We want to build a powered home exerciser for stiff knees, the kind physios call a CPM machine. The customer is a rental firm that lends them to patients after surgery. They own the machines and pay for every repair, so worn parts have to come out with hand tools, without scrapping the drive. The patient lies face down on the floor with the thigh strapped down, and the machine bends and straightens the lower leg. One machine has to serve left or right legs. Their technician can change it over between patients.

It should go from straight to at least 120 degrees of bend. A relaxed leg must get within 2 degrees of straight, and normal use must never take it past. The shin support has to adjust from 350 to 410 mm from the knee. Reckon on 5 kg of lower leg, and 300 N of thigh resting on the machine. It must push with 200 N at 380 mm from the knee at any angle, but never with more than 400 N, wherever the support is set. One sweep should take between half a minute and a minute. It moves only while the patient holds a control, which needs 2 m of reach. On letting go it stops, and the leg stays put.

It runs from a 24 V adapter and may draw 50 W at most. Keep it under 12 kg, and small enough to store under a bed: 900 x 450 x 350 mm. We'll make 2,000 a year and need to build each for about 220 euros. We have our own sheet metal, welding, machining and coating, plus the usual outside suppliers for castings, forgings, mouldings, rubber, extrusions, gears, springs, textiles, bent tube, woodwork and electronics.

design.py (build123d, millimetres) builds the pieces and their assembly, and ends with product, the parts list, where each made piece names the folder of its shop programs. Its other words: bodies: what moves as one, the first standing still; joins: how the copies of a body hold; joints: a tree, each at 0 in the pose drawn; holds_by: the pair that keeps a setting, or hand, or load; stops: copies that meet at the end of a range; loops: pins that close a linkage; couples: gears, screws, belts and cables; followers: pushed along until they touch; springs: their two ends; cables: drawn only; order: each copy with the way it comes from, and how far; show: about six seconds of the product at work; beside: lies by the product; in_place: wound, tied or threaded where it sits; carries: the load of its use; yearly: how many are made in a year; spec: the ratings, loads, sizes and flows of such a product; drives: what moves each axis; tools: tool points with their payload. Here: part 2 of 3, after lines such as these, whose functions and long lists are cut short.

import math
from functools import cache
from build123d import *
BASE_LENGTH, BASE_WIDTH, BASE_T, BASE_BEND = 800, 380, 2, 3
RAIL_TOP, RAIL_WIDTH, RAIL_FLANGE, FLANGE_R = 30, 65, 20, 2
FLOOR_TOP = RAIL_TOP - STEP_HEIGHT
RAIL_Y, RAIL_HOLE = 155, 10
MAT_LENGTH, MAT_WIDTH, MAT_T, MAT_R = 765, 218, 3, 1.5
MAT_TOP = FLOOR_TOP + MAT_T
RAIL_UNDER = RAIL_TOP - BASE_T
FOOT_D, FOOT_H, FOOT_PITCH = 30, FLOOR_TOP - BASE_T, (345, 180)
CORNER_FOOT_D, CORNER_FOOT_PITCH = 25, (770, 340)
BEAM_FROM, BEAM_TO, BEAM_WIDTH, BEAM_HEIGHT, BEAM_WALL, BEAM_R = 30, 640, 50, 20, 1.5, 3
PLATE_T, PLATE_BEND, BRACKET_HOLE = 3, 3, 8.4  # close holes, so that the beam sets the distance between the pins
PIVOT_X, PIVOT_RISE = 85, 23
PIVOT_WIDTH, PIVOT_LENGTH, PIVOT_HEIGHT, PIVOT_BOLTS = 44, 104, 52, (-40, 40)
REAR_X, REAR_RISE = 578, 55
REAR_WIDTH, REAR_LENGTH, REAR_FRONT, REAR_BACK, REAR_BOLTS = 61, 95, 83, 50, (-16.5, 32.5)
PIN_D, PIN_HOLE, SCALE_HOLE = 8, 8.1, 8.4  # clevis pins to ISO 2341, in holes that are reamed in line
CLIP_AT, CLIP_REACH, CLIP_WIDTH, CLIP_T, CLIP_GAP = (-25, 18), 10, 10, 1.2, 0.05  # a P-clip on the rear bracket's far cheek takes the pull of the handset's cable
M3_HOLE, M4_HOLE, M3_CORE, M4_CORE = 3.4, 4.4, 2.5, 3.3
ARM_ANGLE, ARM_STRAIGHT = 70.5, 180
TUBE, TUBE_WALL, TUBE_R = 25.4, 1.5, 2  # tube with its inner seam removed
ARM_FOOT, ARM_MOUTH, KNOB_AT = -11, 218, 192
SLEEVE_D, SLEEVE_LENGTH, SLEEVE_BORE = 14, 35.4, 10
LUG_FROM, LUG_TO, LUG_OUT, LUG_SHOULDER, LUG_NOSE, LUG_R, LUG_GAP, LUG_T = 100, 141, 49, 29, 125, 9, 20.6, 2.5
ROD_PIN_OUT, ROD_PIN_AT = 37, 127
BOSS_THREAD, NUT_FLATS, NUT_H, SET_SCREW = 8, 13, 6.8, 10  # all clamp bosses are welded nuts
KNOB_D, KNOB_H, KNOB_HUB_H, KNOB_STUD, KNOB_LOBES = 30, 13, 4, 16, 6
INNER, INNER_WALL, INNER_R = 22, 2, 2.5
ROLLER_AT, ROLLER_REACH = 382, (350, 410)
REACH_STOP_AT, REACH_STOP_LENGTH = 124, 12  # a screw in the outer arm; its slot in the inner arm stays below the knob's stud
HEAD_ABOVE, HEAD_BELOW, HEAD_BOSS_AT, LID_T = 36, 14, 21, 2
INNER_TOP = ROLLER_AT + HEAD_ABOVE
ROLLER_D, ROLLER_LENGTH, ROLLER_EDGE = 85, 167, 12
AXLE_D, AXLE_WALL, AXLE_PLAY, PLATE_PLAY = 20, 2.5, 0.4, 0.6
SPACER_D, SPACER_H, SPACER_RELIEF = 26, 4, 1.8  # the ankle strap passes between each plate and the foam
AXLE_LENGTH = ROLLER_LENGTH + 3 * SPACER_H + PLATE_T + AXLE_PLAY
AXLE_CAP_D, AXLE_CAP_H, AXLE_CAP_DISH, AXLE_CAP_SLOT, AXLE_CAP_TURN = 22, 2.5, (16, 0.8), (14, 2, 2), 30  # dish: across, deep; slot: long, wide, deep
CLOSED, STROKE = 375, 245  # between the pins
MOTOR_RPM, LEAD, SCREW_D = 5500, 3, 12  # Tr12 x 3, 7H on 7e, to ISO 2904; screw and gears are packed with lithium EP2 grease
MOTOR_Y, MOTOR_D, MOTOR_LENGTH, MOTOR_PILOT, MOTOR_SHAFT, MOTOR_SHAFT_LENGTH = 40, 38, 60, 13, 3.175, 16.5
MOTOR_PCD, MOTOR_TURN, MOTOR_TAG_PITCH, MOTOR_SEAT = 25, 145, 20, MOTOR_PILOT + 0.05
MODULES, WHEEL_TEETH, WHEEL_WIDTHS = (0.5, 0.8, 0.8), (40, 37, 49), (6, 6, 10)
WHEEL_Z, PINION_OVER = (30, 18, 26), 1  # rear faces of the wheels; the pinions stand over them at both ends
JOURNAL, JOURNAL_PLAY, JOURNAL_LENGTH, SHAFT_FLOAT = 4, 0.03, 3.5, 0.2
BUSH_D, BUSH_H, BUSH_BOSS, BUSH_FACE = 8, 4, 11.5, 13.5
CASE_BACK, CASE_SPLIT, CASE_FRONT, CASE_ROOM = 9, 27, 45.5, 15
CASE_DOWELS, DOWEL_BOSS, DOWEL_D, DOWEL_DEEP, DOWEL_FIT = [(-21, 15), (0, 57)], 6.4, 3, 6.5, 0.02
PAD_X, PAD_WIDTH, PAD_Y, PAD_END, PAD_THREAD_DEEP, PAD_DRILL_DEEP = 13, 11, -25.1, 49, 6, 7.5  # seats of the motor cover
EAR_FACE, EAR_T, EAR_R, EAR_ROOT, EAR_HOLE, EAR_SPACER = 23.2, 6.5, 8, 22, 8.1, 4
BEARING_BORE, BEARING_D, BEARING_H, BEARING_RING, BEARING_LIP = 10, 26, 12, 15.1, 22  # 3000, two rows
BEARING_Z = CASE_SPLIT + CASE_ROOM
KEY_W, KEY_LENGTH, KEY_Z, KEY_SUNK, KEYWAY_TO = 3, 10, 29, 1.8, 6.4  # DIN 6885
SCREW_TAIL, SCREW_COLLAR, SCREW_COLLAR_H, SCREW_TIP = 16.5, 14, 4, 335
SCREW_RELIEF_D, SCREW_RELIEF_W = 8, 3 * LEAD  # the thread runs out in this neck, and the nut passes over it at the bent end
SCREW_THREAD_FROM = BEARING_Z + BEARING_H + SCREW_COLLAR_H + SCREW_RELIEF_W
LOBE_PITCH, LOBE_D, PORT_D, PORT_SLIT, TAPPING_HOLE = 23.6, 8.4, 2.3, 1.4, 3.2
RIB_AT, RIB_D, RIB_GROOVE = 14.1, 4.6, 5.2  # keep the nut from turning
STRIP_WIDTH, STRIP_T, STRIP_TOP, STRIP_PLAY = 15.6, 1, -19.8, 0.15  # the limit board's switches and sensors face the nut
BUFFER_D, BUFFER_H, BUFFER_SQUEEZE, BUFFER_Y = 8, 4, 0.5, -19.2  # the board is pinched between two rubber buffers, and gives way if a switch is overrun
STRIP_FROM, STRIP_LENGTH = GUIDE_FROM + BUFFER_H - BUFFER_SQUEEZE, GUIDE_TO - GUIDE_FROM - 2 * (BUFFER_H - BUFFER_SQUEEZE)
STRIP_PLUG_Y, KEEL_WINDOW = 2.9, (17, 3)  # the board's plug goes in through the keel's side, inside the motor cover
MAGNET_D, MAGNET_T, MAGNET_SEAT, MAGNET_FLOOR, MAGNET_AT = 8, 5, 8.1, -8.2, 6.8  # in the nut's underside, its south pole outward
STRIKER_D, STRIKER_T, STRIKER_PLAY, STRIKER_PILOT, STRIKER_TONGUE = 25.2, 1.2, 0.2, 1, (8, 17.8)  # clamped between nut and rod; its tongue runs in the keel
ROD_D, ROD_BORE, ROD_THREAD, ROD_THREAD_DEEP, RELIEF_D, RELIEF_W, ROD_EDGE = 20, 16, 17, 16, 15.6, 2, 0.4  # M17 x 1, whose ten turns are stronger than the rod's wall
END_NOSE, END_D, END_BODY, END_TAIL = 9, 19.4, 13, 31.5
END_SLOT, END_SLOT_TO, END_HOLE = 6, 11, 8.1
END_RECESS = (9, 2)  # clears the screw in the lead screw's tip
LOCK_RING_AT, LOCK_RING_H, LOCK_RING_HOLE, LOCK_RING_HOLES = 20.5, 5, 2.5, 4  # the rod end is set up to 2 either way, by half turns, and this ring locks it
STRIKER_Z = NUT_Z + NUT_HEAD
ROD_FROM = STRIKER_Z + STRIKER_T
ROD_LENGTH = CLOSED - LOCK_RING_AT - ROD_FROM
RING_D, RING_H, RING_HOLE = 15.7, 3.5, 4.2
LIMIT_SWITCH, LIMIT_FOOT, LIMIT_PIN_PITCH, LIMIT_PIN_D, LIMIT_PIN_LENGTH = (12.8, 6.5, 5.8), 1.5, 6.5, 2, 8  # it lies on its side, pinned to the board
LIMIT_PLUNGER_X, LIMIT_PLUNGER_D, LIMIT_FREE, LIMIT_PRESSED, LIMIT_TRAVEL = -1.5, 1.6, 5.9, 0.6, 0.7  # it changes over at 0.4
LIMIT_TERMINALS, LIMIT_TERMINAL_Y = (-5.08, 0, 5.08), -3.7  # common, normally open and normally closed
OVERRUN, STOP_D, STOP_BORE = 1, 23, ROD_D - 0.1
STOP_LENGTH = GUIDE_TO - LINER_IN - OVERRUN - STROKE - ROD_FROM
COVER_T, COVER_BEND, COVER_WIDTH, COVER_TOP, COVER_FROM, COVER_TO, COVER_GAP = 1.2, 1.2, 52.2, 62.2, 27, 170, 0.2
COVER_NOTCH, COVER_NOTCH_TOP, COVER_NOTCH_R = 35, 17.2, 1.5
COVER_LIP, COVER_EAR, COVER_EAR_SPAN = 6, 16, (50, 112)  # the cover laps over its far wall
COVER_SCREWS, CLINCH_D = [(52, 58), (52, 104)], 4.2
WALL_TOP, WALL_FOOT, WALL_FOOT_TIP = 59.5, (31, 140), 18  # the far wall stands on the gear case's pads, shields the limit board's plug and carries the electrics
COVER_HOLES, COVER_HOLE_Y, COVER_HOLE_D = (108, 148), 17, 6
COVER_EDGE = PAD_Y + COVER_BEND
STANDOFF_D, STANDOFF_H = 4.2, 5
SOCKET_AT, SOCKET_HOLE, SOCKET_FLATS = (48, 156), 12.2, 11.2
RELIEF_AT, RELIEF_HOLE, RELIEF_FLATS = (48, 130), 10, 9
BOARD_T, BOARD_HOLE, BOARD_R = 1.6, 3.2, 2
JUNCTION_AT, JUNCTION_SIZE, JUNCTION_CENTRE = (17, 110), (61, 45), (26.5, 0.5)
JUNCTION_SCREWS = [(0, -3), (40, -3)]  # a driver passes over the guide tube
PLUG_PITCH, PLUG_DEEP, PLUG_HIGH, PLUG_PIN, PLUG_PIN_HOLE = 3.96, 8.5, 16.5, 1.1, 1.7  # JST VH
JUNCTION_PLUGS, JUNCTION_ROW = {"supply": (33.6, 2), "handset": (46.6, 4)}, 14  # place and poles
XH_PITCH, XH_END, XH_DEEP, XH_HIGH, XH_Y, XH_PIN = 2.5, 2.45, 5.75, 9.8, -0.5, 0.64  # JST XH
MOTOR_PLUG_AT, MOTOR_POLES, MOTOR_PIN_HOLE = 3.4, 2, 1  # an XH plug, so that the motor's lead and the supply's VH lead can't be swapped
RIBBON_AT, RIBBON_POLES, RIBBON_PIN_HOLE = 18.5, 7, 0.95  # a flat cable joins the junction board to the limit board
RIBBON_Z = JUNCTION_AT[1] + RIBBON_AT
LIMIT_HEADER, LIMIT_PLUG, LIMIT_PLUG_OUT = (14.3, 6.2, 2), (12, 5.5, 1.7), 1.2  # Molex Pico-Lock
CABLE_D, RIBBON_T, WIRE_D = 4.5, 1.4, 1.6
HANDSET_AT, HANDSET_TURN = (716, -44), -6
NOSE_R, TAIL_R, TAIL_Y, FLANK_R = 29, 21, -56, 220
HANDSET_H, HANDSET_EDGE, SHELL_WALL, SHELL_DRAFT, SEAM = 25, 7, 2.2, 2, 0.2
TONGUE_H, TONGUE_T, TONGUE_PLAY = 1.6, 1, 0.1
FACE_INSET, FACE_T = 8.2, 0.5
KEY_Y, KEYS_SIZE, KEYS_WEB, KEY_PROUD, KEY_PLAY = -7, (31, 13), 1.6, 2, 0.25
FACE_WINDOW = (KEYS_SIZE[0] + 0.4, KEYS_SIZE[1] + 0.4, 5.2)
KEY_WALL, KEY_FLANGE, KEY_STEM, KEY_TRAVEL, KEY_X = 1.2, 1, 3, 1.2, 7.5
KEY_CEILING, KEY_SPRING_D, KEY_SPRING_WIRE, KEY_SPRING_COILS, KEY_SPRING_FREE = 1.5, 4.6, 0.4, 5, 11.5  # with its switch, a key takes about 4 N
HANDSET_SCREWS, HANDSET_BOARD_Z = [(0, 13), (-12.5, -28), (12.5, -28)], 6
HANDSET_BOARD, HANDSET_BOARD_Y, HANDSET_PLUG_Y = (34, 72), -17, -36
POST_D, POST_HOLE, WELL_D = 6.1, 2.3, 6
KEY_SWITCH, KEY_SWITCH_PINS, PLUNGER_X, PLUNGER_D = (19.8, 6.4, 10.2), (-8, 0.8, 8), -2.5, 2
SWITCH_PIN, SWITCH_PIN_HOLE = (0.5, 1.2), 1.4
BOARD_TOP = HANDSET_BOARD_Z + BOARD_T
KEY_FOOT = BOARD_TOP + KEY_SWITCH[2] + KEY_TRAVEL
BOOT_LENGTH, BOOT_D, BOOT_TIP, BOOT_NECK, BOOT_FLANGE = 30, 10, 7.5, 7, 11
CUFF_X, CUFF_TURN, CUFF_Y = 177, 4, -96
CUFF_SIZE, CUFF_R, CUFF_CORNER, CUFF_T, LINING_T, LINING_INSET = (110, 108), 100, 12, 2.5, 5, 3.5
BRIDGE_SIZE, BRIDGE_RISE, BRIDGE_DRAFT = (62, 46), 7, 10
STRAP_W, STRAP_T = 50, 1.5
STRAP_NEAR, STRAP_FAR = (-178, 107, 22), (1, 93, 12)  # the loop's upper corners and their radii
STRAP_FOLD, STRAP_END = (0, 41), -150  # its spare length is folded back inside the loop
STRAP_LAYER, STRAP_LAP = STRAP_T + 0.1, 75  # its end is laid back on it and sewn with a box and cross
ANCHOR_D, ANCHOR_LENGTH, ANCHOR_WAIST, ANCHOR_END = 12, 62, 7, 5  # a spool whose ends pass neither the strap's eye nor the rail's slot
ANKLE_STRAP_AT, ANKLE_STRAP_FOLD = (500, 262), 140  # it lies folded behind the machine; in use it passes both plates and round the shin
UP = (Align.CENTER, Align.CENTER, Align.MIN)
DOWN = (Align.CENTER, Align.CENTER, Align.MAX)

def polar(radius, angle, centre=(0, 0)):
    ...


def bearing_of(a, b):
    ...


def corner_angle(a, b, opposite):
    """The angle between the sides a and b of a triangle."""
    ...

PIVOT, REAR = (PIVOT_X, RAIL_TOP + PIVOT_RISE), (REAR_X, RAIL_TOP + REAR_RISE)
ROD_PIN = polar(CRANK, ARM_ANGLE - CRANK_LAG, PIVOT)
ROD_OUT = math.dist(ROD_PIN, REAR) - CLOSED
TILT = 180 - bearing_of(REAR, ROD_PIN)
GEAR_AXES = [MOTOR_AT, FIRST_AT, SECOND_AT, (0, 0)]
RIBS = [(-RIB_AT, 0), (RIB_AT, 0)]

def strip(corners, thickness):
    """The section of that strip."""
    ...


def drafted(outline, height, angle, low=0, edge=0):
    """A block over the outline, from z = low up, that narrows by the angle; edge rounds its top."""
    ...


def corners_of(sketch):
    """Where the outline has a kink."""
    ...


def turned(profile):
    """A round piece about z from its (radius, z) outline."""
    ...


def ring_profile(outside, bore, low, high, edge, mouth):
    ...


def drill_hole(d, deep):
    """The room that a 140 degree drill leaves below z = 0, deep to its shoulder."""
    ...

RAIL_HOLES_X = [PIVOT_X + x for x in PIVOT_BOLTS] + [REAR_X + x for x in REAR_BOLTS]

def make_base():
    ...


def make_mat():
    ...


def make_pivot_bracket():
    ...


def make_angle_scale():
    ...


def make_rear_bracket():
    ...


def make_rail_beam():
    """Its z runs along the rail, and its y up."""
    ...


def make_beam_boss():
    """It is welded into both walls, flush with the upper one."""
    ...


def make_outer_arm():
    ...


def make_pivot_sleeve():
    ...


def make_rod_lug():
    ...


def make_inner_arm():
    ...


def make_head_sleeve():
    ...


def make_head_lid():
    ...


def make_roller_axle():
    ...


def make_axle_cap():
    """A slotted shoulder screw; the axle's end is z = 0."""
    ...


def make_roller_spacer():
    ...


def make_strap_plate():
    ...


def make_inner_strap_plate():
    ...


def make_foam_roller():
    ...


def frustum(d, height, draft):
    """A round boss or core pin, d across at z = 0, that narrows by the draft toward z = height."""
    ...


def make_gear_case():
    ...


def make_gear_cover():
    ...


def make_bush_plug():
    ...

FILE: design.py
def make_striker():
    with BuildPart() as striker:
        with BuildSketch() as outline:
            Circle(STRIKER_D / 2)
            Rectangle(*STRIKER_TONGUE, align=(Align.CENTER, Align.MAX))
            fillet(corners_of(outline), 0.8)
            Circle((ROD_THREAD + STRIKER_PLAY) / 2, mode=Mode.SUBTRACT)
            with Locations(*RIBS):
                Circle(RIB_GROOVE / 2 + STRIKER_PLAY, mode=Mode.SUBTRACT)  # the ribs keep its tongue in line with the plungers
        extrude(amount=STRIKER_T)
    return striker.part


def stop_sleeve_profile():
    return ring_profile(STOP_D, STOP_BORE, 0, STOP_LENGTH, 0, 0.3)


def make_stop_sleeve():
    return turned(stop_sleeve_profile())


def make_push_rod():
    with BuildPart() as rod:
        Cylinder(ROD_D / 2, ROD_LENGTH, align=UP)
        chamfer(rod.edges().filter_by(GeomType.CIRCLE), ROD_EDGE)
        Hole(ROD_BORE / 2)
        with Locations((0, 0, 0), (0, 0, ROD_LENGTH - ROD_THREAD_DEEP)):
            Cylinder(ROD_THREAD / 2, ROD_THREAD_DEEP, align=UP, mode=Mode.SUBTRACT)
    return rod.part


def rod_end_profile():
    body, shank, relief = END_D / 2, ROD_THREAD / 2, -END_BODY - RELIEF_W
    return [(0, -END_TAIL), (shank - 0.7, -END_TAIL), (shank, 0.7 - END_TAIL), (shank, relief), (RELIEF_D / 2, relief), (RELIEF_D / 2, -END_BODY),
            (body - ROD_EDGE, -END_BODY), (body, ROD_EDGE - END_BODY), (body, END_NOSE - 2.5), (body - 2.5, END_NOSE), (0, END_NOSE)]


def make_rod_end():
    with BuildPart() as end:
        add(turned(rod_end_profile()))
        with Locations((0, 0, -END_SLOT_TO)):
            Box(END_SLOT, ROD_D, 2 * END_SLOT_TO, align=UP, mode=Mode.SUBTRACT)
        Cylinder(END_HOLE / 2, ROD_D, rotation=(0, 90, 0), mode=Mode.SUBTRACT)
        with Locations(Location((0, 0, -END_TAIL), (180, 0, 0))):
            add(drill_hole(*END_RECESS), mode=Mode.SUBTRACT)
    return end.part


def lock_ring_profile(bore=ROD_THREAD):
    return ring_profile(ROD_D, bore, 0, LOCK_RING_H, 0.3, 0.1 + (ROD_THREAD - bore) / 2)


def make_lock_ring():
    with BuildPart() as ring:
        add(turned(lock_ring_profile()))
        with Locations((0, 0, LOCK_RING_H / 2)):
            with PolarLocations(ROD_D / 2, LOCK_RING_HOLES):
                Cylinder(LOCK_RING_HOLE / 2, ROD_D / 2, rotation=(0, 90, 0), mode=Mode.SUBTRACT)  # for a pin spanner
    return ring.part


def screw_guide_profile():
    return ring_profile(RING_D, RING_HOLE, 0, RING_H, 0.3, 0.2)


def make_screw_guide():
    return turned(screw_guide_profile())


# ---------------------------------------------------------------- motor cover and boards

def flatted_hole(d, flats):
    with BuildSketch() as hole:
        Circle(d / 2)
        Rectangle(flats, d, mode=Mode.INTERSECT)
    return hole.sketch


def make_motor_cover():
    """Top, front and near wall; it lifts off after two screws on the far side."""
    fold, top = COVER_T + COVER_BEND, COVER_TOP - COVER_T / 2
    near, far = (COVER_WIDTH - COVER_T) / 2, -(COVER_WIDTH + COVER_T) / 2
    corner_y, corner_z, lip, ear = COVER_TOP - fold, COVER_TO - fold, COVER_TOP - COVER_LIP, COVER_TOP - COVER_EAR
    section = strip([(far, ear, 0), (far, top, COVER_BEND), (near, top, COVER_BEND), (near, COVER_EDGE, 0)], COVER_T)
    with BuildPart() as cover:
        extrude(Plane.XY.offset(COVER_FROM) * section, amount=corner_z - COVER_FROM, dir=(0, 0, 1))
        with BuildSketch(Plane.YZ):
            for low, high in ((COVER_FROM, COVER_EAR_SPAN[0]), (COVER_EAR_SPAN[1], COVER_TO)):
                Polygon((ear, low), (lip, low), (lip, high), (ear, high), align=None)
            with Locations(*COVER_SCREWS):
                Circle(M3_HOLE / 2)
        extrude(amount=-COVER_WIDTH, mode=Mode.SUBTRACT)
        with Locations((near, COVER_EDGE, corner_z)):
            Box(COVER_T, corner_y - COVER_EDGE, COVER_BEND - COVER_GAP, align=(Align.CENTER, Align.MIN, Align.MIN))  # closes the corner
        flap = [(top, corner_z, 0), (top, COVER_TO - COVER_T / 2, COVER_BEND), (corner_y, COVER_TO - COVER_T / 2, 0)]
        extrude(Plane.YZ.offset(COVER_BEND - COVER_WIDTH / 2) * strip(flap, COVER_T), amount=COVER_WIDTH - fold - COVER_BEND, dir=(1, 0, 0))
        with BuildSketch(Plane.XY.offset(COVER_TO)):
            with Locations((0, COVER_EDGE)):
                Rectangle(COVER_WIDTH, corner_y - COVER_EDGE, align=(Align.CENTER, Align.MIN))
                RectangleRounded(COVER_NOTCH, 2 * (COVER_NOTCH_TOP - COVER_EDGE), COVER_NOTCH_R, mode=Mode.SUBTRACT)
        extrude(amount=-COVER_T)
        with BuildSketch(Plane.YZ):
            with Locations(*[(COVER_HOLE_Y, z) for z in COVER_HOLES]):
                Circle(COVER_HOLE_D / 2)
        extrude(amount=COVER_WIDTH, mode=Mode.SUBTRACT)
    return cover.part


def cover_wall_outline():
    """Across: the actuator's y; up: its z."""
    with BuildSketch() as outline:
        with Locations((COVER_EDGE, COVER_FROM)):
            Rectangle(WALL_TOP - COVER_EDGE, COVER_TO - COVER_T - COVER_GAP - COVER_FROM, align=(Align.MIN, Align.MIN))
        fillet(outline.vertices(), COVER_NOTCH_R)
        with Locations(*[(JUNCTION_AT[0] - y, JUNCTION_AT[1] + x) for x, y in JUNCTION_SCREWS]):
            Circle(STANDOFF_D / 2, mode=Mode.SUBTRACT)
        with Locations(*COVER_SCREWS):
            Circle(CLINCH_D / 2, mode=Mode.SUBTRACT)
        for at, d, flats in ((SOCKET_AT, SOCKET_HOLE, SOCKET_FLATS), (RELIEF_AT, RELIEF_HOLE, RELIEF_FLATS)):
            with Locations(at):
                add(flatted_hole(d, flats), mode=Mode.SUBTRACT)
    return outline.sketch


def make_cover_wall():
    side, foot = (COVER_T - COVER_WIDTH) / 2, PAD_Y - COVER_T / 2
    with BuildPart() as wall:
        extrude(Plane.YZ.offset(-COVER_WIDTH / 2) * cover_wall_outline(), amount=COVER_T, dir=(1, 0, 0))
        section = strip([(side, COVER_EDGE, 0), (side, foot, COVER_BEND), (WALL_FOOT_TIP, foot, 0)], COVER_T)
        extrude(Plane.XY.offset(WALL_FOOT[0]) * section, amount=WALL_FOOT[1] - WALL_FOOT[0], dir=(0, 0, 1))
        with Locations((-PAD_X, foot, CASE_FRONT), (PAD_X, foot, CASE_FRONT)):
            Cylinder(M3_HOLE / 2, COVER_T, rotation=(90, 0, 0), mode=Mode.SUBTRACT)
    return wall.part


def board(size, centre, radius, thickness, holes):
    """A bare board; holes: (x, y, diameter)."""
    with BuildPart() as bare:
        with BuildSketch():
            with Locations(centre):
                RectangleRounded(*size, radius)
            for x, y, d in holes:
                with Locations((x, y)):
                    Circle(d / 2, mode=Mode.SUBTRACT)
        extrude(amount=thickness)
    return bare.part


def plug_pins(poles, pitch=PLUG_PITCH):
    return [(k - (poles - 1) / 2) * pitch for k in range(poles)]


# Along the limit board: the bent end's and the straight end's switch, and the way that each plunger points
LIMIT_PLACES = [(face - STRIP_FROM - toward * (LIMIT_FREE - LIMIT_PRESSED), toward) for face, toward in ((STRIKER_Z, 1), (ROD_FROM + STROKE, -1))]
LIMIT_PINS = [(x, side * LIMIT_PIN_PITCH / 2) for x, toward in LIMIT_PLACES for side in (-1, 1)]


def make_limit_board():
    terminals = [(x + toward * LIMIT_TERMINAL_Y, y, SWITCH_PIN_HOLE) for x, toward in LIMIT_PLACES for y in LIMIT_TERMINALS]
    return board((STRIP_LENGTH, STRIP_WIDTH), (STRIP_LENGTH / 2, 0), 0.5, STRIP_T, terminals + [(x, y, LIMIT_PIN_D + 0.1) for x, y in LIMIT_PINS])


def make_junction_board():
    """Its x runs along the actuator and its y down."""
    pins = [(at + x, -JUNCTION_ROW, PLUG_PIN_HOLE) for at, poles in JUNCTION_PLUGS.values() for x in plug_pins(poles)]
    pins += [(MOTOR_PLUG_AT + x, -JUNCTION_ROW, MOTOR_PIN_HOLE) for x in plug_pins(MOTOR_POLES, XH_PITCH)]
    pins += [(RIBBON_AT + x, -JUNCTION_ROW, RIBBON_PIN_HOLE) for x in plug_pins(RIBBON_POLES, XH_PITCH)]
    return board(JUNCTION_SIZE, JUNCTION_CENTRE, BOARD_R, BOARD_T, pins + [(x, y, BOARD_HOLE) for x, y in JUNCTION_SCREWS])


KEY_SWITCH_Y = KEY_Y - PLUNGER_X


def make_handset_board():
    pins = [(side * KEY_X, KEY_SWITCH_Y + y, SWITCH_PIN_HOLE) for side in (-1, 1) for y in KEY_SWITCH_PINS]
    pins += [(x, HANDSET_PLUG_Y, PLUG_PIN_HOLE) for x in plug_pins(4)]
    return board(HANDSET_BOARD, (0, HANDSET_BOARD_Y), 2 * BOARD_R, BOARD_T, pins + [(x, y, BOARD_HOLE) for x, y in HANDSET_SCREWS])


# ---------------------------------------------------------------- handset

def handset_outline(inset):
    flank = polar(FLANK_R - NOSE_R, -90 - corner_angle(FLANK_R - NOSE_R, -TAIL_Y, FLANK_R - TAIL_R))
    nose, tail = (polar(FLANK_R - inset, bearing_of(flank, centre), flank) for centre in ((0, 0), (0, TAIL_Y)))
    middle = polar(FLANK_R - inset, bearing_of(flank, (0, TAIL_Y / 2)), flank)
    left = [(-x, y) for x, y in (nose, middle, tail)]
    with BuildSketch() as outline:
        with BuildLine():
            ThreePointArc(tail, middle, nose)
            ThreePointArc(nose, (0, NOSE_R - inset), left[0])
            ThreePointArc(*left)
            ThreePointArc(left[2], (0, TAIL_Y - TAIL_R + inset), tail)
        make_face()
    return outline.sketch


SHELL_H = (HANDSET_H - SEAM) / 2


def handset_half(inset):
    """Half of the handset's body, from its seam at z = 0 up; with an inset, the room inside."""
    return drafted(handset_outline(inset), SHELL_H - inset, SHELL_DRAFT, edge=HANDSET_EDGE - inset)


def boot_notch():
    with BuildPart() as notch:
        with Locations(Location((0, TAIL_Y, -SEAM / 2), (90, 0, 0))):
            Cylinder(BOOT_NECK / 2, 4 * TAIL_R, align=UP)
    return notch.part


def make_lower_shell():
    """Built from its seam, as it leaves the mould; it lies turned over."""
    seat = SHELL_H - HANDSET_BOARD_Z
    with BuildPart() as shell:
        add(handset_half(0))
        add(handset_half(SHELL_WALL), mode=Mode.SUBTRACT)
        with BuildSketch():
            add(handset_outline(SHELL_WALL - TONGUE_T))
            add(handset_outline(SHELL_WALL), mode=Mode.SUBTRACT)
            with Locations((0, TAIL_Y - TAIL_R)):
                Rectangle(BOOT_FLANGE + 1, TAIL_R, mode=Mode.SUBTRACT)
        extrude(amount=-TONGUE_H)
        with Locations(*[(x, y, seat) for x, y in HANDSET_SCREWS]):
            add(frustum(WELL_D + 3.2, HANDSET_BOARD_Z - SHELL_WALL + 0.2, -SHELL_DRAFT))
            Cylinder(TAPPING_HOLE / 2, SHELL_WALL, align=UP, mode=Mode.SUBTRACT)
            with Locations((0, 0, SHELL_WALL)):
                add(frustum(WELL_D, HANDSET_BOARD_Z, -SHELL_DRAFT), mode=Mode.SUBTRACT)
        add(boot_notch(), mode=Mode.SUBTRACT)
    return shell.part


def key_outline(grow, back):
    """The right-hand key about its switch; back: how far its straight side grows."""
    length, width = KEYS_SIZE
    with BuildSketch() as outline:
        with Locations((-KEY_X, 0)):
            RectangleRounded(length + 2 * grow, width + 2 * grow, 5 + grow)
        with Locations((KEYS_WEB / 2 - KEY_X - back, 0)):
            Rectangle(length, 2 * width, align=(Align.MIN, Align.CENTER), mode=Mode.INTERSECT)
        fillet(outline.vertices().group_by(Axis.X)[0], 0.8)
    return outline.sketch


KEY_PLACES = [Location((KEY_X, KEY_Y, 0)), Location((-KEY_X, KEY_Y, 0), 180)]


KEY_GUIDE = KEY_FOOT + KEY_FLANGE - (HANDSET_H - SHELL_H)


def make_upper_shell():
    seam, ceiling, guide = HANDSET_H - SHELL_H, SHELL_H - SHELL_WALL, KEY_GUIDE
    with BuildPart() as shell:
        add(handset_half(0))
        add(handset_half(SHELL_WALL), mode=Mode.SUBTRACT)
        extrude(handset_outline(SHELL_WALL - TONGUE_T - TONGUE_PLAY), amount=TONGUE_H, dir=(0, 0, 1), mode=Mode.SUBTRACT)
        extrude(Plane.XY.offset(SHELL_H) * handset_outline(FACE_INSET - 0.15), amount=FACE_T, dir=(0, 0, -1), mode=Mode.SUBTRACT)
        with BuildSketch(Plane.XY.offset(guide)):
            with Locations((0, KEY_Y)):
                RectangleRounded(KEYS_SIZE[0] + 3, KEYS_SIZE[1] + 3, 6.5)  # guides the keys
        extrude(amount=ceiling - guide)
        with Locations(*KEY_PLACES):
            add(drafted(key_outline(0, 0), SHELL_H, -0.6, guide), mode=Mode.SUBTRACT)
        with Locations(*[(x, y, BOARD_TOP - seam) for x, y in HANDSET_SCREWS]):
            add(frustum(POST_D - 0.5, ceiling + seam - BOARD_TOP + 0.2, -0.8))
            add(frustum(POST_HOLE + 0.1, ceiling + seam - BOARD_TOP + 0.2, 0.5), mode=Mode.SUBTRACT)
        add(boot_notch(), mode=Mode.SUBTRACT)
    return shell.part


def make_handset_face():
    with BuildPart() as face:
        with BuildSketch():
            add(handset_outline(FACE_INSET))
            with Locations((0, KEY_Y)):
                RectangleRounded(*FACE_WINDOW, mode=Mode.SUBTRACT)
        extrude(amount=FACE_T)
    return face.part


KEY_HEIGHT = HANDSET_H + KEY_PROUD - KEY_FOOT


def make_handset_key():
    with BuildPart() as key:
        add(drafted(key_outline(-KEY_PLAY, -KEY_PLAY), KEY_HEIGHT - KEY_FLANGE, 0.7, KEY_FLANGE, 0.6))
        extrude(key_outline(1, 0.4), amount=KEY_FLANGE)
        add(drafted(key_outline(-KEY_PLAY - KEY_WALL, -KEY_PLAY - KEY_WALL), KEY_HEIGHT - KEY_CEILING, 0.7), mode=Mode.SUBTRACT)
        add(frustum(KEY_STEM - 0.8, KEY_HEIGHT - KEY_WALL, -1))  # presses the plunger, and guides the spring
    return key.part


KEY_SPRING_FITTED = KEY_TRAVEL + KEY_HEIGHT - KEY_CEILING


def make_key_spring():
    """It stands round the plunger on the switch's case, and reaches the key's ceiling."""
    return plain_ring(KEY_SPRING_D, KEY_SPRING_D - 2 * KEY_SPRING_WIRE, KEY_SPRING_FITTED)


# ---------------------------------------------------------------- cuff and strap

def arch(radius):
    """A cylinder about the cuff's axis; the cuff's crown is at z = 0."""
    with BuildPart() as barrel:
        with Locations((0, 0, -CUFF_R)):
            Cylinder(radius, 3 * CUFF_SIZE[0], rotation=(0, 90, 0))
    return barrel.part


def bridge_block(length, rise):
    low = 3 * CUFF_T
    spread = 2 * low * math.tan(math.radians(BRIDGE_DRAFT))
    with BuildPart() as block:
        with BuildSketch(Plane.XY.offset(-low)):
            Rectangle(length + spread, BRIDGE_SIZE[1] + spread)
        extrude(amount=low + 2 * rise, taper=BRIDGE_DRAFT)
        add(arch(CUFF_R + rise), mode=Mode.INTERSECT)
    return block.part


def bridge_window():
    return bridge_block(BRIDGE_SIZE[0] - 2 * CUFF_T, BRIDGE_RISE - CUFF_T)


def make_cuff_shell():
    with BuildPart() as shell:
        with BuildSketch(Plane.XY.offset(-CUFF_SIZE[1] / 6)):
            RectangleRounded(*CUFF_SIZE, CUFF_CORNER)
        extrude(amount=CUFF_SIZE[1] / 3, taper=2)
        add(arch(CUFF_R), mode=Mode.INTERSECT)
        add(bridge_block(BRIDGE_SIZE[0], BRIDGE_RISE))  # the strap runs under this bridge
        add(bridge_window(), mode=Mode.SUBTRACT)
        add(arch(CUFF_R - CUFF_T), mode=Mode.SUBTRACT)
    return shell.part


LINING_R, LINING_WIDTH = CUFF_R - CUFF_T - LINING_T, CUFF_SIZE[0] - 2 * LINING_INSET
LINING_ANGLE = 2 * math.degrees(math.asin((CUFF_SIZE[1] / 2 - LINING_INSET) / (CUFF_R - CUFF_T)))
CUFF_CROWN = MAT_TOP + CUFF_R - polar(LINING_R, LINING_ANGLE / 2)[0]


def make_cuff_lining():
    with BuildPart() as lining:
        with BuildSketch(Plane((0, 0, -CUFF_R), x_dir=(1, 0, 0), z_dir=(0, -1, 0)).rotated((LINING_ANGLE / 2, 0, 0))):
            with Locations((0, LINING_R + LINING_T / 2)):
                Rectangle(LINING_WIDTH, LINING_T)
        revolve(axis=Axis((0, 0, -CUFF_R), (-1, 0, 0)), revolution_arc=LINING_ANGLE)
    return lining.part


ANCHOR_Z = RAIL_UNDER - ANCHOR_D / 2

def strap_corners():
    """At rest: from the end of its lap down through the rail, round its anchor and up again, over the cuff and back in a loop.

    In use it runs over the thigh and down through the other rail's slot, and comes back round that rail to hook on itself.
    """
    waist, wrap, leg, over = ANCHOR_WAIST / 2, (ANCHOR_WAIST + STRAP_T) / 2, STRAP_LAYER / 2, CUFF_CROWN + STRAP_T / 2 + 0.1
    (near, high, curve), (far, low, tight) = STRAP_NEAR, STRAP_FAR
    rise, fall, layer, kink = 9, 16, STRAP_T + 0.6, 2
    up_at, down_at = (CUFF_Y + side * (2 + CUFF_R * math.tan(math.radians(angle / 2))) for side, angle in ((1, rise), (-1, fall)))
    slope, neck = math.tan(math.radians(rise)), ANCHOR_Z + wrap * math.sqrt(2)
    lap = (leg, over + (up_at - leg) * slope + STRAP_LAYER / math.cos(math.radians(rise)), kink + STRAP_LAYER)
    eye = [(leg, neck - leg, STRAP_T), (wrap, neck - wrap, waist), (wrap, ANCHOR_Z - wrap, waist)]
    return [(*polar(STRAP_LAP, 180 - rise, lap), 0), lap, *eye, *[(-y, z, r) for y, z, r in reversed(eye)],
            (-leg, over + (up_at + leg) * slope, kink), (up_at, over, CUFF_R), (down_at, over, CUFF_R),
            (near, over - (down_at - near) * math.tan(math.radians(fall)), curve), STRAP_NEAR, STRAP_FAR,
            (*STRAP_FOLD, STRAP_T), (STRAP_FOLD[0] - 6.5, STRAP_FOLD[1], STRAP_T),
            (far - layer, low - layer, tight - layer), (STRAP_END, low - layer + (high - low) * (STRAP_END - far) / (near - far), 0)]


def webbing(corners):
    with BuildPart() as strap:
        extrude(Plane.YZ * strip(corners, STRAP_T), amount=STRAP_W / 2, both=True)
    return strap.part


def make_strap():
    return webbing(strap_corners())


def ankle_strap_corners():
    """Wound flat in four layers."""
    inner, middle, outer = (STRAP_T + k * STRAP_LAYER / 2 for k in range(3))
    bottom, top, far = STRAP_T / 2, 2 * outer + 1.5 * STRAP_T, ANKLE_STRAP_FOLD
    return [(0, bottom, 0), (far, bottom, outer), (far, top, outer), (0, top, middle), (0, bottom + STRAP_LAYER, middle),
            (far - STRAP_LAYER, bottom + STRAP_LAYER, inner), (far - STRAP_LAYER, top - STRAP_LAYER, inner), (2 * outer, top - STRAP_LAYER, 0)]


def make_ankle_strap():
    return webbing(ankle_strap_corners())


def anchor_profile():
    end, waist, half = ANCHOR_D / 2, ANCHOR_WAIST / 2, ANCHOR_LENGTH / 2
    side = [(0, -half), (end, -half), (end, ANCHOR_END - half), (waist, ANCHOR_END - half)]
    return side + [(r, -z) for r, z in reversed(side)]


def make_strap_anchor():
    return turned(anchor_profile())


# ---------------------------------------------------------------- bought parts

def round_head_screw(d, length, head, height, rim, top, drive):
    """Pan, button and cap screws; drive: the size of a hexagon socket, or 0 for a cross recess."""
    with BuildPart() as screw:
        with BuildSketch(Plane.XZ):
            with BuildLine():
                Polyline((top / 2, height), (0, height), (0, -length), (0.4 * d, -length), (d / 2, 0.1 * d - length), (d / 2, 0), (head / 2, 0), (head / 2, rim))
                SagittaArc((head / 2, rim), (top / 2, height), -0.15 * (height - rim))
            make_face()
        revolve(axis=Axis.Z)
        with BuildSketch(Plane.XY.offset(height)):
            if drive:
                RegularPolygon(drive / 2, 6, major_radius=False)
            else:
                Rectangle(0.9 * d, 0.22 * d)
                Rectangle(0.22 * d, 0.9 * d)
        extrude(amount=-0.55 * height, mode=Mode.SUBTRACT)
    return screw.part


def make_tapping_screw(length):
    return round_head_screw(2.9, length, 5.5, 2.4, 1.2, 3.6, 0)


def make_pan_screw(length):
    return round_head_screw(3, length, 5.6, 2.4, 1, 3.2, 0)


def hexagon(flats, height):
    edge = flats * 0.06
    with BuildPart() as block:
        with BuildSketch():
            RegularPolygon(flats / 2, 6, major_radius=False)
        extrude(amount=height)
        add(turned([(0, 0), (flats / 2 - 0.1, 0), (0.58 * flats, edge), (0.58 * flats, height - edge), (flats / 2 - 0.1, height), (0, height)]), mode=Mode.INTERSECT)
    return block.part


def make_nut():
    with BuildPart() as nut:
        add(hexagon(NUT_FLATS, NUT_H))
        Hole(BOSS_THREAD / 2)
    return nut.part


WASHER_T, LARGE_WASHER_T, CLIP_WASHER_T = 1.6, 2, 0.8


def plain_ring(outside, bore, height):
    with BuildPart() as ring:
        Cylinder(outside / 2, height, align=UP)
        Hole(bore / 2)
    return ring.part


def make_set_screw():
    with BuildPart() as screw:
        add(turned([(0, 0), (4, 0), (4, 0.6 - SET_SCREW), (3.4, -SET_SCREW), (0, -SET_SCREW)]))
        with BuildSketch():
            RegularPolygon(2, 6, major_radius=False)
        extrude(amount=-3.9, mode=Mode.SUBTRACT)
    return screw.part


PIVOT_PIN_LENGTH, ROD_PIN_LENGTH, REAR_PIN_LENGTH, CROSS_HOLE = 50, 32, 70, 3.5


def make_clevis_pin(length):
    with BuildPart() as pin:
        add(turned([(0, 3), (6, 3), (7, 2), (7, 0), (PIN_D / 2, 0), (PIN_D / 2, 2 - length), (PIN_D / 2 - 0.8, -length), (0, -length)]))
        with Locations((0, 0, CROSS_HOLE - length)):
            Cylinder(1, 2 * PIN_D, rotation=(0, 90, 0), mode=Mode.SUBTRACT)
    return pin.part


def make_r_clip():
    d, length = 1.6, 30
    grip, loop, bend, y = (PIN_D + d) / 2 + 0.05, 2.4 * d, 2 * d, 3.2 * d
    x = math.sqrt((grip + bend) ** 2 - y ** 2)
    back = -x - math.sqrt((bend + loop) ** 2 - (y - loop) ** 2)
    f, g, tip = loop / (loop + bend), grip / (grip + bend), length + back - loop - d / 2
    with BuildPart() as clip:
        with BuildLine() as wire:
            Line((tip, 0), (back, 0))
            a = TangentArc((back, 0), (back + f * (-x - back), loop + f * (y - loop)), tangent=(-1, 0))
            b = TangentArc(a @ 1, (-g * x, g * y), tangent=a % 1)
            c = TangentArc(b @ 1, (g * x, g * y), tangent=b % 1)
            TangentArc(c @ 1, (x + 0.77 * bend, y - 0.64 * bend), tangent=c % 1)
        with BuildSketch(Plane((tip, 0, 0), z_dir=(-1, 0, 0))):
            Circle(d / 2)
        sweep(path=wire.line)
    return clip.part


def make_pivot_bush():
    bore = PIN_D / 2 + 0.03
    return turned([(bore, -9), (SLEEVE_BORE / 2 - 0.4, -9), (SLEEVE_BORE / 2, -8.2), (SLEEVE_BORE / 2, 0), (7.5, 0), (7.5, 1), (bore + 0.3, 1), (bore, 0.7)])


def make_star_knob():
    with BuildPart() as knob:
        with BuildSketch(Plane.XY.offset(KNOB_HUB_H)) as star:
            Circle(KNOB_D / 2)
            with PolarLocations(0.62 * KNOB_D, KNOB_LOBES):
                Circle(0.21 * KNOB_D, mode=Mode.SUBTRACT)
            fillet(star.vertices(), 2)
        extrude(amount=KNOB_H - KNOB_HUB_H)
        fillet(knob.edges().group_by(Axis.Z)[0] + knob.edges().group_by(Axis.Z)[-1], 1.2)
        Cone(6.5, 8.5, KNOB_HUB_H, align=UP)
        with Locations((0, 0, KNOB_H)):
            Cone(8, 9.5, 1.5, align=DOWN, mode=Mode.SUBTRACT)
        Cylinder(BOSS_THREAD / 2, KNOB_H - 5, align=UP, mode=Mode.SUBTRACT)
    return knob.part


def make_knob_stud():
    r = BOSS_THREAD / 2
    return turned([(0, KNOB_H - 5), (r, KNOB_H - 5), (r, 0.7 - KNOB_STUD), (r - 0.7, -KNOB_STUD), (0, -KNOB_STUD)])


def make_foot(d, height):
    return turned([(0, 0), (d / 2, 0), (0.42 * d, -height), (0, -height)])


CLIP_RISE, CLIP_LEGS = CLIP_T + CABLE_D / 2, 2 * CLIP_T + CLIP_GAP


def make_cable_clip():
    """It lies on z = 0, drawn shut on the cable, which runs along y; its screw is toward +x."""
    with BuildPart() as clip:
        with BuildSketch(Plane.XZ):
            Rectangle(CLIP_REACH + CLIP_WIDTH / 2, CLIP_LEGS, align=(Align.MIN, Align.MIN))
            with Locations((0, CLIP_RISE)):
                Circle(CLIP_RISE)
                Circle(CABLE_D / 2, mode=Mode.SUBTRACT)
            with Locations((0, CLIP_T)):
                Rectangle(2 * CLIP_REACH, CLIP_GAP, align=(Align.MIN, Align.MIN), mode=Mode.SUBTRACT)
        extrude(amount=CLIP_WIDTH / 2, both=True)
        fillet(clip.edges().filter_by(Axis.Z).group_by(Axis.X)[-1], 0.4 * CLIP_WIDTH)
        with Locations((CLIP_REACH, 0)):
            Hole(M4_HOLE / 2)
    return clip.part


MOTOR_TAG_H, MOTOR_TAIL = 5, 3


def make_motor():
    """Its face is z = 0, the shaft points down, and the brushes' tags stand on the far end."""
    with BuildPart() as motor:
        Cylinder(MOTOR_D / 2, MOTOR_LENGTH, align=UP)
        fillet(motor.edges().filter_by(GeomType.CIRCLE), 1.5)
        Cylinder(MOTOR_PILOT / 2, 2.5, align=DOWN)
        with Locations((0, 0, MOTOR_LENGTH)):
            Cylinder(MOTOR_PILOT / 2, MOTOR_TAIL, align=UP)
            with Locations((0, -MOTOR_TAG_PITCH / 2), (0, MOTOR_TAG_PITCH / 2)):
                Box(2.8, 0.5, MOTOR_TAG_H, align=UP)
        Hole(MOTOR_SHAFT / 2 + 0.02)
        with PolarLocations(MOTOR_PCD / 2, 2, MOTOR_TURN):
            Cylinder(1.5, 4, align=UP, mode=Mode.SUBTRACT)
    return motor.part


def make_motor_shaft():
    """Its far end is open, and is backed while the pinion is pressed on."""
    r, end = MOTOR_SHAFT / 2, MOTOR_LENGTH + MOTOR_TAIL
    return turned([(0, -MOTOR_SHAFT_LENGTH), (r - 0.3, -MOTOR_SHAFT_LENGTH), (r, 0.3 - MOTOR_SHAFT_LENGTH), (r, end), (0, end)])


def make_lead_screw():
    """Tr12 x 3, rolled on a blank that is turned with its collar, and bought finished; z as in the actuator."""
    collar, seat, r, neck = BEARING_Z + BEARING_H, WHEEL_Z[2] + 0.3, SCREW_D / 2, SCREW_RELIEF_D / 2
    with BuildPart() as screw:
        add(turned([(0, SCREW_TAIL), (3.4, SCREW_TAIL), (4, SCREW_TAIL + 0.6), (4, seat), (BEARING_BORE / 2 - 0.3, seat), (BEARING_BORE / 2, seat + 0.3), (BEARING_BORE / 2, collar),
                    (SCREW_COLLAR / 2, collar), (SCREW_COLLAR / 2, collar + SCREW_COLLAR_H), (neck, collar + SCREW_COLLAR_H), (neck, SCREW_THREAD_FROM - (r - neck)),
                    (r, SCREW_THREAD_FROM), (r, SCREW_TIP - 1.5), (r - 1.5, SCREW_TIP), (2, SCREW_TIP), (2, SCREW_TIP - 9), (0, SCREW_TIP - 9)]))
        with BuildSketch(Plane.YZ.offset(BEARING_BORE / 2 - KEY_SUNK)):
            with Locations((0, KEY_Z + KEY_LENGTH / 2)):
                SlotOverall(KEY_LENGTH, KEY_W, rotation=90)
        extrude(amount=KEY_W, mode=Mode.SUBTRACT)
    return screw.part


def make_parallel_key():
    with BuildPart() as key:
        with BuildSketch(Plane.YZ):
            SlotOverall(KEY_LENGTH, KEY_W, rotation=90)
        extrude(amount=KEY_W)
    return key.part


def make_bearing_outer_ring():
    a, b = BEARING_RING / 2 + 0.05, BEARING_D / 2
    return turned([(a, 0.4), (a + 3, 0.4), (a + 3, 0), (b - 0.3, 0), (b, 0.3), (b, BEARING_H - 0.3), (b - 0.3, BEARING_H), (a + 3, BEARING_H), (a + 3, BEARING_H - 0.4), (a, BEARING_H - 0.4)])


def make_dowel(d, length):
    r, edge = d / 2, d / 10
    return turned([(0, 0), (r - edge, 0), (r, edge), (r, length - edge), (r - edge, length), (0, length)])


def make_wiper():
    with BuildPart() as wiper:
        Torus(ROD_D / 2 + 1, 1)
    return wiper.part


def make_magnet():
    with BuildPart() as magnet:
        Cylinder(MAGNET_D / 2, MAGNET_T, align=UP)
    return magnet.part


def make_key_switch():
    """A changeover microswitch that stands on z = 0, with its pins cropped below the board."""
    with BuildPart() as case:
        Box(*KEY_SWITCH, align=UP)
        chamfer(case.edges().filter_by(Axis.Y), 0.4)
        with Locations(*[(x, 0, 0) for x in KEY_SWITCH_PINS]):
            Box(*SWITCH_PIN, BOARD_T + 1.5, align=DOWN)
        with Locations((PLUNGER_X, 0, KEY_SWITCH[2])):
            Box(PLUNGER_D + 0.1, PLUNGER_D + 0.1, 1.4 + KEY_TRAVEL, align=DOWN, mode=Mode.SUBTRACT)
    return case.part


def make_key_plunger():
    with BuildPart() as plunger:
        Box(PLUNGER_D, PLUNGER_D, KEY_TRAVEL + 1.2, align=DOWN)
    return plunger.part


def make_plug(poles, lying=False):
    """A keyed header with its plug pushed home; a lying one takes its cable from -y."""
    with BuildPart() as plug:
        with Locations(Location((0, 2, PLUG_DEEP / 2), (90, 0, 0)) if lying else Location()):
            Box(poles * PLUG_PITCH, PLUG_DEEP, PLUG_HIGH, align=UP)
            with Locations((0, PLUG_DEEP / 2, 4)):
                Box(PLUG_PITCH, 2, PLUG_HIGH - 5, align=UP)  # the latch
        with Locations(*[(x, 0, 0) for x in plug_pins(poles)]):
            Box(PLUG_PIN, PLUG_PIN, BOARD_T + 1.5, align=DOWN)
    return plug.part


def make_limit_switch():
    """It lies on z = 0 with its two holes on the x axis; the plunger points to +y, and the terminals are bent down into the board."""
    length, height, thick = LIMIT_SWITCH
    with BuildPart() as case:
        with Locations((0, height / 2 - LIMIT_FOOT)):
            Box(length, height, thick, align=UP)
        chamfer(case.edges().filter_by(Axis.Z), 0.4)
        with GridLocations(LIMIT_PIN_PITCH, 0, 2, 1):
            Hole(LIMIT_PIN_D / 2)
        with Locations(Location((LIMIT_PLUNGER_X, height - LIMIT_FOOT, thick / 2), (90, 0, 0))):
            Cylinder(LIMIT_PLUNGER_D / 2 + 0.05, 2.2, align=UP, mode=Mode.SUBTRACT)
        with Locations(*[(x, LIMIT_TERMINAL_Y, (thick + SWITCH_PIN[1]) / 2) for x in LIMIT_TERMINALS]):
            Box(*SWITCH_PIN, thick, align=DOWN)
            Box(SWITCH_PIN[0], -LIMIT_TERMINAL_Y - LIMIT_FOOT, SWITCH_PIN[1], align=(Align.CENTER, Align.MIN, Align.MAX))
    return case.part


def make_limit_plunger():
    with BuildPart() as plunger:
        Cylinder(LIMIT_PLUNGER_D / 2, 2.1, align=DOWN)
        fillet(plunger.edges().sort_by(Axis.Z)[-1], LIMIT_PLUNGER_D / 5)
    return plunger.part


def make_limit_plug():
    """It is drawn pushed home, in a header that lies on z = 0 with its mouth to -y."""
    with BuildPart() as plug:
        with Locations((0, -LIMIT_HEADER[1] / 2 - LIMIT_PLUG_OUT, LIMIT_HEADER[2])):
            Box(*LIMIT_PLUG, align=(Align.CENTER, Align.MIN, Align.MAX))
    return plug.part


def make_limit_header():
    with BuildPart() as header:
        Box(*LIMIT_HEADER, align=UP)
        add(make_limit_plug(), mode=Mode.SUBTRACT)
    return header.part


def make_shrouded_plug(poles):
    """A keyed XH header with its plug pushed home."""
    with BuildPart() as plug:
        with Locations((0, XH_Y)):
            Box((poles - 1) * XH_PITCH + 2 * XH_END, XH_DEEP, XH_HIGH, align=UP)
        with Locations(*[(x, 0, 0) for x in plug_pins(poles, XH_PITCH)]):
            Box(XH_PIN, XH_PIN, BOARD_T + 1.5, align=DOWN)
    return plug.part


SOCKET_LENGTH, SOCKET_TAG_H, SOCKET_TAGS = 14, 4.5, (0, -4)


def make_supply_socket():
    with BuildPart() as socket:
        Cylinder(6, SOCKET_LENGTH, align=DOWN)
        Box(SOCKET_FLATS - 0.2, 12, 2 * SOCKET_LENGTH, mode=Mode.INTERSECT)
        add(turned([(0, 0), (6.9, 0), (6.9, 1.5), (6.4, 2), (0, 2)]))
        with Locations((0, 0, 2)):
            Cylinder(3.15, 10, align=DOWN, mode=Mode.SUBTRACT)
        with Locations((0, 0, -8)):
            Cylinder(1.2, 9, align=UP)
        with Locations(*[(0, y, -SOCKET_LENGTH) for y in SOCKET_TAGS]):
            Box(2.2, 0.4, SOCKET_TAG_H, align=DOWN)
    return socket.part


def make_socket_nut():
    with BuildPart() as nut:
        add(hexagon(14, 4.3))
        Hole(6)
    return nut.part


def make_clinch_nut():
    return turned([(1.5, -0.9), (CLINCH_D / 2, -0.9), (CLINCH_D / 2, 0), (3.15, 0), (3.15, 1.5), (1.5, 1.5)])


def make_strain_relief():
    neck = RELIEF_HOLE / 2 - 0.05
    with BuildPart() as relief:
        add(turned([(0, 0), (neck, 0), (neck, -COVER_T - 0.1), (neck + 0.5, -COVER_T - 0.1), (neck - 0.8, -8.4), (0, -8.4)]))
        Box(RELIEF_FLATS - 0.1, 2 * RELIEF_HOLE, 2 * RELIEF_HOLE, mode=Mode.INTERSECT)
        add(turned([(0, 0), (6.5, 0), (6.5, 4.8), (5.7, 5.6), (0, 5.6)]))
        Hole(CABLE_D / 2)
    return relief.part


def make_cable_boot():
    """It starts at the handset's tail; the cable is moulded into it."""
    bore, neck, inside = CABLE_D / 2, BOOT_NECK / 2, -SHELL_WALL - 1
    return turned([(bore, inside - 2), (BOOT_FLANGE / 2, inside - 2), (BOOT_FLANGE / 2, inside), (neck, inside), (neck, 0.05), (BOOT_D / 2, 0.05),
                   (BOOT_TIP / 2, BOOT_LENGTH), (bore, BOOT_LENGTH)])


# ---------------------------------------------------------------- places

def facing(at, z, x):
    return Plane(at, x_dir=x, z_dir=z).location


def spot(frame, *at):
    return list((frame * Location(at)).position)


def way(frame, *direction):
    return list(Vector(spot(frame, *direction)) - frame.position)


X, Y, Z, BACK, NEAR, BELOW = (1, 0, 0), (0, 1, 0), (0, 0, 1), (-1, 0, 0), (0, -1, 0), (0, 0, -1)
PIVOT_AXIS = Location((PIVOT[0], RAIL_Y, PIVOT[1]))
REAR_AXIS = Location((REAR[0], RAIL_Y, REAR[1]))
ARM = PIVOT_AXIS * Rot(0, 90 - ARM_ANGLE, 0)
HEAD = ARM * Pos(0, 0, ROLLER_AT)
AXLE = facing(spot(HEAD, 0, -TUBE / 2, 0), NEAR, X)
KNOB = ARM * facing((-INNER / 2 - KNOB_STUD, 0, KNOB_AT), BACK, Z)
ACTUATOR = facing(REAR_AXIS.position, (-polar(1, TILT)[0], 0, polar(1, TILT)[1]), NEAR)
ROD = ACTUATOR * Pos(0, 0, ROD_OUT)
FAR_WALL = ACTUATOR * facing((-COVER_WIDTH / 2, 0, 0), BACK, Y)
JUNCTION = ACTUATOR * facing((STANDOFF_H - COVER_WIDTH / 2, *JUNCTION_AT), X, Z)
STRIP = ACTUATOR * facing((0, STRIP_TOP - STRIP_T, STRIP_FROM), Y, Z)
STRIP_HEADER = STRIP * Location((RIBBON_Z - STRIP_FROM, STRIP_PLUG_Y, 0), (180, 0, 0))
LIMIT_SWITCHES = [STRIP * Location((x, 0, STRIP_T), -90 * toward) for x, toward in LIMIT_PLACES]
LIMIT_PLUNGERS = [place * facing((LIMIT_PLUNGER_X, LIMIT_FREE, LIMIT_SWITCH[2] / 2), Y, X) for place in LIMIT_SWITCHES]
CLIP = facing((REAR_X + CLIP_AT[0], RAIL_Y + REAR_WIDTH / 2, RAIL_TOP + CLIP_AT[1] + CLIP_REACH), Y, BELOW)
HANDSET = Location((*HANDSET_AT, MAT_TOP), HANDSET_TURN)
KEY_SWITCHES = [HANDSET * Location((side * KEY_X, KEY_SWITCH_Y, BOARD_TOP), 90) for side in (1, -1)]
CUFF = Location((CUFF_X, RAIL_Y, 0), CUFF_TURN)
PLATE_PLACES = (SPACER_H + AXLE_PLAY / 2, AXLE_LENGTH + AXLE_PLAY / 2)
SPACER_PLACES = (0, SPACER_H + PLATE_T + AXLE_PLAY, AXLE_LENGTH - SPACER_H)
ROLLER = AXLE * Pos(0, 0, SPACER_PLACES[2] - ROLLER_LENGTH / 2)
REAR_PIN = REAR_AXIS * facing((0, -REAR_WIDTH / 2, 0), NEAR, (polar(1, 20)[0], 0, polar(1, 20)[1]))
PIVOT_PIN = PIVOT_AXIS * facing((0, PIVOT_WIDTH / 2, 0), Y, (-polar(1, 40)[0], 0, polar(1, 40)[1]))
ROD_PIN_PLACE = facing((ROD_PIN[0], RAIL_Y + LUG_GAP / 2 + LUG_T + WASHER_T, ROD_PIN[1]), Y, (-polar(1, 50)[0], 0, -polar(1, 50)[1]))


def on_wall(y, z):
    return FAR_WALL * Pos(y, -z, 0)


def pinion_place(stage, z):
    """A tooth of each pinion points at its wheel."""
    return ACTUATOR * Location((*GEAR_AXES[stage], z), bearing_of(*GEAR_AXES[stage:stage + 2]))


def wheel_place(stage, z):
    return ACTUATOR * Location((*GEAR_AXES[stage + 1], z), bearing_of(*GEAR_AXES[stage:stage + 2]) + 180 + 180 / WHEEL_TEETH[stage])


def from_behind(x, y, z):
    """A screw in the actuator whose head looks to the rear."""
    return ACTUATOR * facing((x, y, z), BELOW, X)


if __name__ == "__main__":
    foot, corner_foot, buffer = make_foot(FOOT_D, FOOT_H), make_foot(CORNER_FOOT_D, RAIL_UNDER), make_foot(BUFFER_D, BUFFER_H)
    beam_boss, rail_bolt, washer = make_beam_boss(), round_head_screw(8, 20, 14, 4.4, 0.7, 5.6, 5), plain_ring(16, 8.4, WASHER_T)
    lug, nut, pivot_bush, r_clip, spacer = make_rod_lug(), make_nut(), make_pivot_bush(), make_r_clip(), make_roller_spacer()
    gear_bush, dowel, case_screw = plain_ring(BUSH_D, JOURNAL, BUSH_H), make_dowel(DOWEL_D, 10), round_head_screw(4, 30, 7.6, 2.2, 0.35, 3.1, 2.5)
    long_tapping, short_tapping, pan_screw, standoff = make_tapping_screw(32), make_tapping_screw(13), make_pan_screw(6), plain_ring(STANDOFF_D, 3, STANDOFF_H)
    key_switch, key_plunger, key, key_spring = make_key_switch(), make_key_plunger(), make_handset_key(), make_key_spring()
    clinch_nut, cap_screw, button_screw = make_clinch_nut(), make_tapping_screw(19), round_head_screw(4, 10, 7.6, 2.2, 0.35, 3.1, 2.5)
    limit_switch, limit_plunger, limit_pin = make_limit_switch(), make_limit_plunger(), make_dowel(LIMIT_PIN_D, LIMIT_PIN_LENGTH)
    large_washer, ear_spacer, bush_plug = plain_ring(24, 8.4, LARGE_WASHER_T), plain_ring(15, 8.4, EAR_SPACER), make_bush_plug()
    bracket_floor = RAIL_TOP + PLATE_T
    assembly = Compound(children=[
        Location((0, 0, 0)) * make_base(),  # Base-1
        Location((BASE_LENGTH - MAT_LENGTH / 2, 0, FLOOR_TOP)) * make_mat(),  # Mat-1
        *[Location((BASE_LENGTH / 2, 0, FOOT_H)) * place * foot for place in GridLocations(*FOOT_PITCH, 3, 2)],  # Foot
        *[Location((BASE_LENGTH / 2, 0, RAIL_UNDER)) * place * corner_foot for place in GridLocations(*CORNER_FOOT_PITCH, 2, 2)],  # Corner foot
        facing((BEAM_FROM, RAIL_Y, RAIL_UNDER - BEAM_HEIGHT / 2), X, Y) * make_rail_beam(),  # Rail beam-1
        *[facing((x, RAIL_Y, RAIL_UNDER), BELOW, X) * beam_boss for x in RAIL_HOLES_X],  # Beam boss
        Location((PIVOT_X, RAIL_Y, RAIL_TOP)) * make_pivot_bracket(),  # Pivot bracket-1
        facing((PIVOT_X, RAIL_Y - PIVOT_WIDTH / 2, RAIL_TOP), NEAR, X) * make_angle_scale(),  # Angle scale-1
        Location((REAR_X, RAIL_Y, RAIL_TOP)) * make_rear_bracket(),  # Rear bracket-1
        CLIP * make_cable_clip(),  # Cable clip-1
        CLIP * Pos(CLIP_REACH, 0, CLIP_LEGS) * plain_ring(9, 4.3, CLIP_WASHER_T),  # Clip washer-1
        CLIP * Pos(CLIP_REACH, 0, CLIP_LEGS + CLIP_WASHER_T) * button_screw,  # Clip screw, thread lock-1
        *[Location((REAR_X + x, RAIL_Y, bracket_floor)) * large_washer for x in REAR_BOLTS],  # Large washer
        *[Location((x, RAIL_Y, bracket_floor + above)) * rail_bolt for x, above in zip(RAIL_HOLES_X, (0, 0, LARGE_WASHER_T, LARGE_WASHER_T))],  # Rail bolt
        PIVOT_PIN * make_clevis_pin(PIVOT_PIN_LENGTH),  # Pivot pin-1
        PIVOT_PIN * Pos(0, 0, CROSS_HOLE - PIVOT_PIN_LENGTH) * r_clip,  # R-clip-1
        REAR_PIN * make_clevis_pin(REAR_PIN_LENGTH),  # Rear pin-1
        REAR_PIN * Pos(0, 0, CROSS_HOLE - REAR_PIN_LENGTH) * r_clip,  # R-clip-2
        *[REAR_AXIS * facing((0, side * EAR_FACE, 0), (0, side, 0), X) * ear_spacer for side in (-1, 1)],  # Ear spacer
        REAR_AXIS * facing((0, REAR_WIDTH / 2, 0), Y, X) * ear_spacer,  # Ear spacer-3

        ARM * make_outer_arm(),  # Outer arm-1
        ARM * Rot(90, 0, 0) * make_pivot_sleeve(),  # Pivot sleeve-1
        *[ARM * facing((0, side * SLEEVE_LENGTH / 2, 0), (0, side, 0), X) * pivot_bush for side in (-1, 1)],  # Pivot bush
        *[ARM * facing((ROD_PIN_OUT, y, ROD_PIN_AT), NEAR, X) * lug for y in (-LUG_GAP / 2, LUG_GAP / 2 + LUG_T)],  # Rod lug
        ARM * facing((-TUBE / 2, 0, KNOB_AT), BACK, Z) * nut,  # Clamp boss-1
        ROD_PIN_PLACE * Pos(0, 0, -WASHER_T) * washer,  # Washer-1
        ROD_PIN_PLACE * make_clevis_pin(ROD_PIN_LENGTH),  # Rod pin-1
        ROD_PIN_PLACE * Location((0, 0, CROSS_HOLE - ROD_PIN_LENGTH), (180, 0, 0)) * r_clip,  # R-clip-3
        KNOB * make_star_knob(),  # Star knob-1
        KNOB * make_knob_stud(),  # Knob stud-1

        ARM * Pos(0, 0, INNER_TOP) * make_inner_arm(),  # Inner arm-1
        HEAD * make_head_sleeve(),  # Head sleeve-1
        HEAD * Pos(0, 0, HEAD_ABOVE) * make_head_lid(),  # Head lid-1
        HEAD * facing((-TUBE / 2, 0, HEAD_BOSS_AT), BACK, Z) * nut,  # Clamp boss-2
        HEAD * facing((-INNER / 2 - SET_SCREW, 0, HEAD_BOSS_AT), BACK, Z) * make_set_screw(),  # Head set screw-1
        AXLE * make_roller_axle(),  # Roller axle-1
        *[AXLE * Pos(0, 0, z) * spacer for z in SPACER_PLACES],  # Roller spacer
        AXLE * Pos(0, 0, PLATE_PLACES[0]) * make_inner_strap_plate(),  # Inner strap plate-1
        AXLE * Pos(0, 0, PLATE_PLACES[1]) * make_strap_plate(),  # Strap plate-1
        ROLLER * make_foam_roller(),  # Foam roller-1
        AXLE * Location((0, 0, AXLE_LENGTH), AXLE_CAP_TURN) * make_axle_cap(),  # Axle cap-1
        ARM * facing((0, TUBE / 2, REACH_STOP_AT), Y, Z) * nut,  # Clamp boss-3
        ARM * facing((0, -TUBE / 2, REACH_STOP_AT), NEAR, Z) * nut,  # Clamp boss-4
        ARM * facing((0, TUBE / 2 + NUT_H, REACH_STOP_AT), Y, Z) * round_head_screw(8, REACH_STOP_LENGTH, 14, 4.4, 0.7, 5.6, 5),  # Stop screw-1

        ACTUATOR * Pos(0, 0, CASE_SPLIT) * make_gear_case(),  # Gear case-1
        ACTUATOR * Location((0, 0, CASE_SPLIT), (0, 180, 0)) * make_gear_cover(),  # Gear cover-1
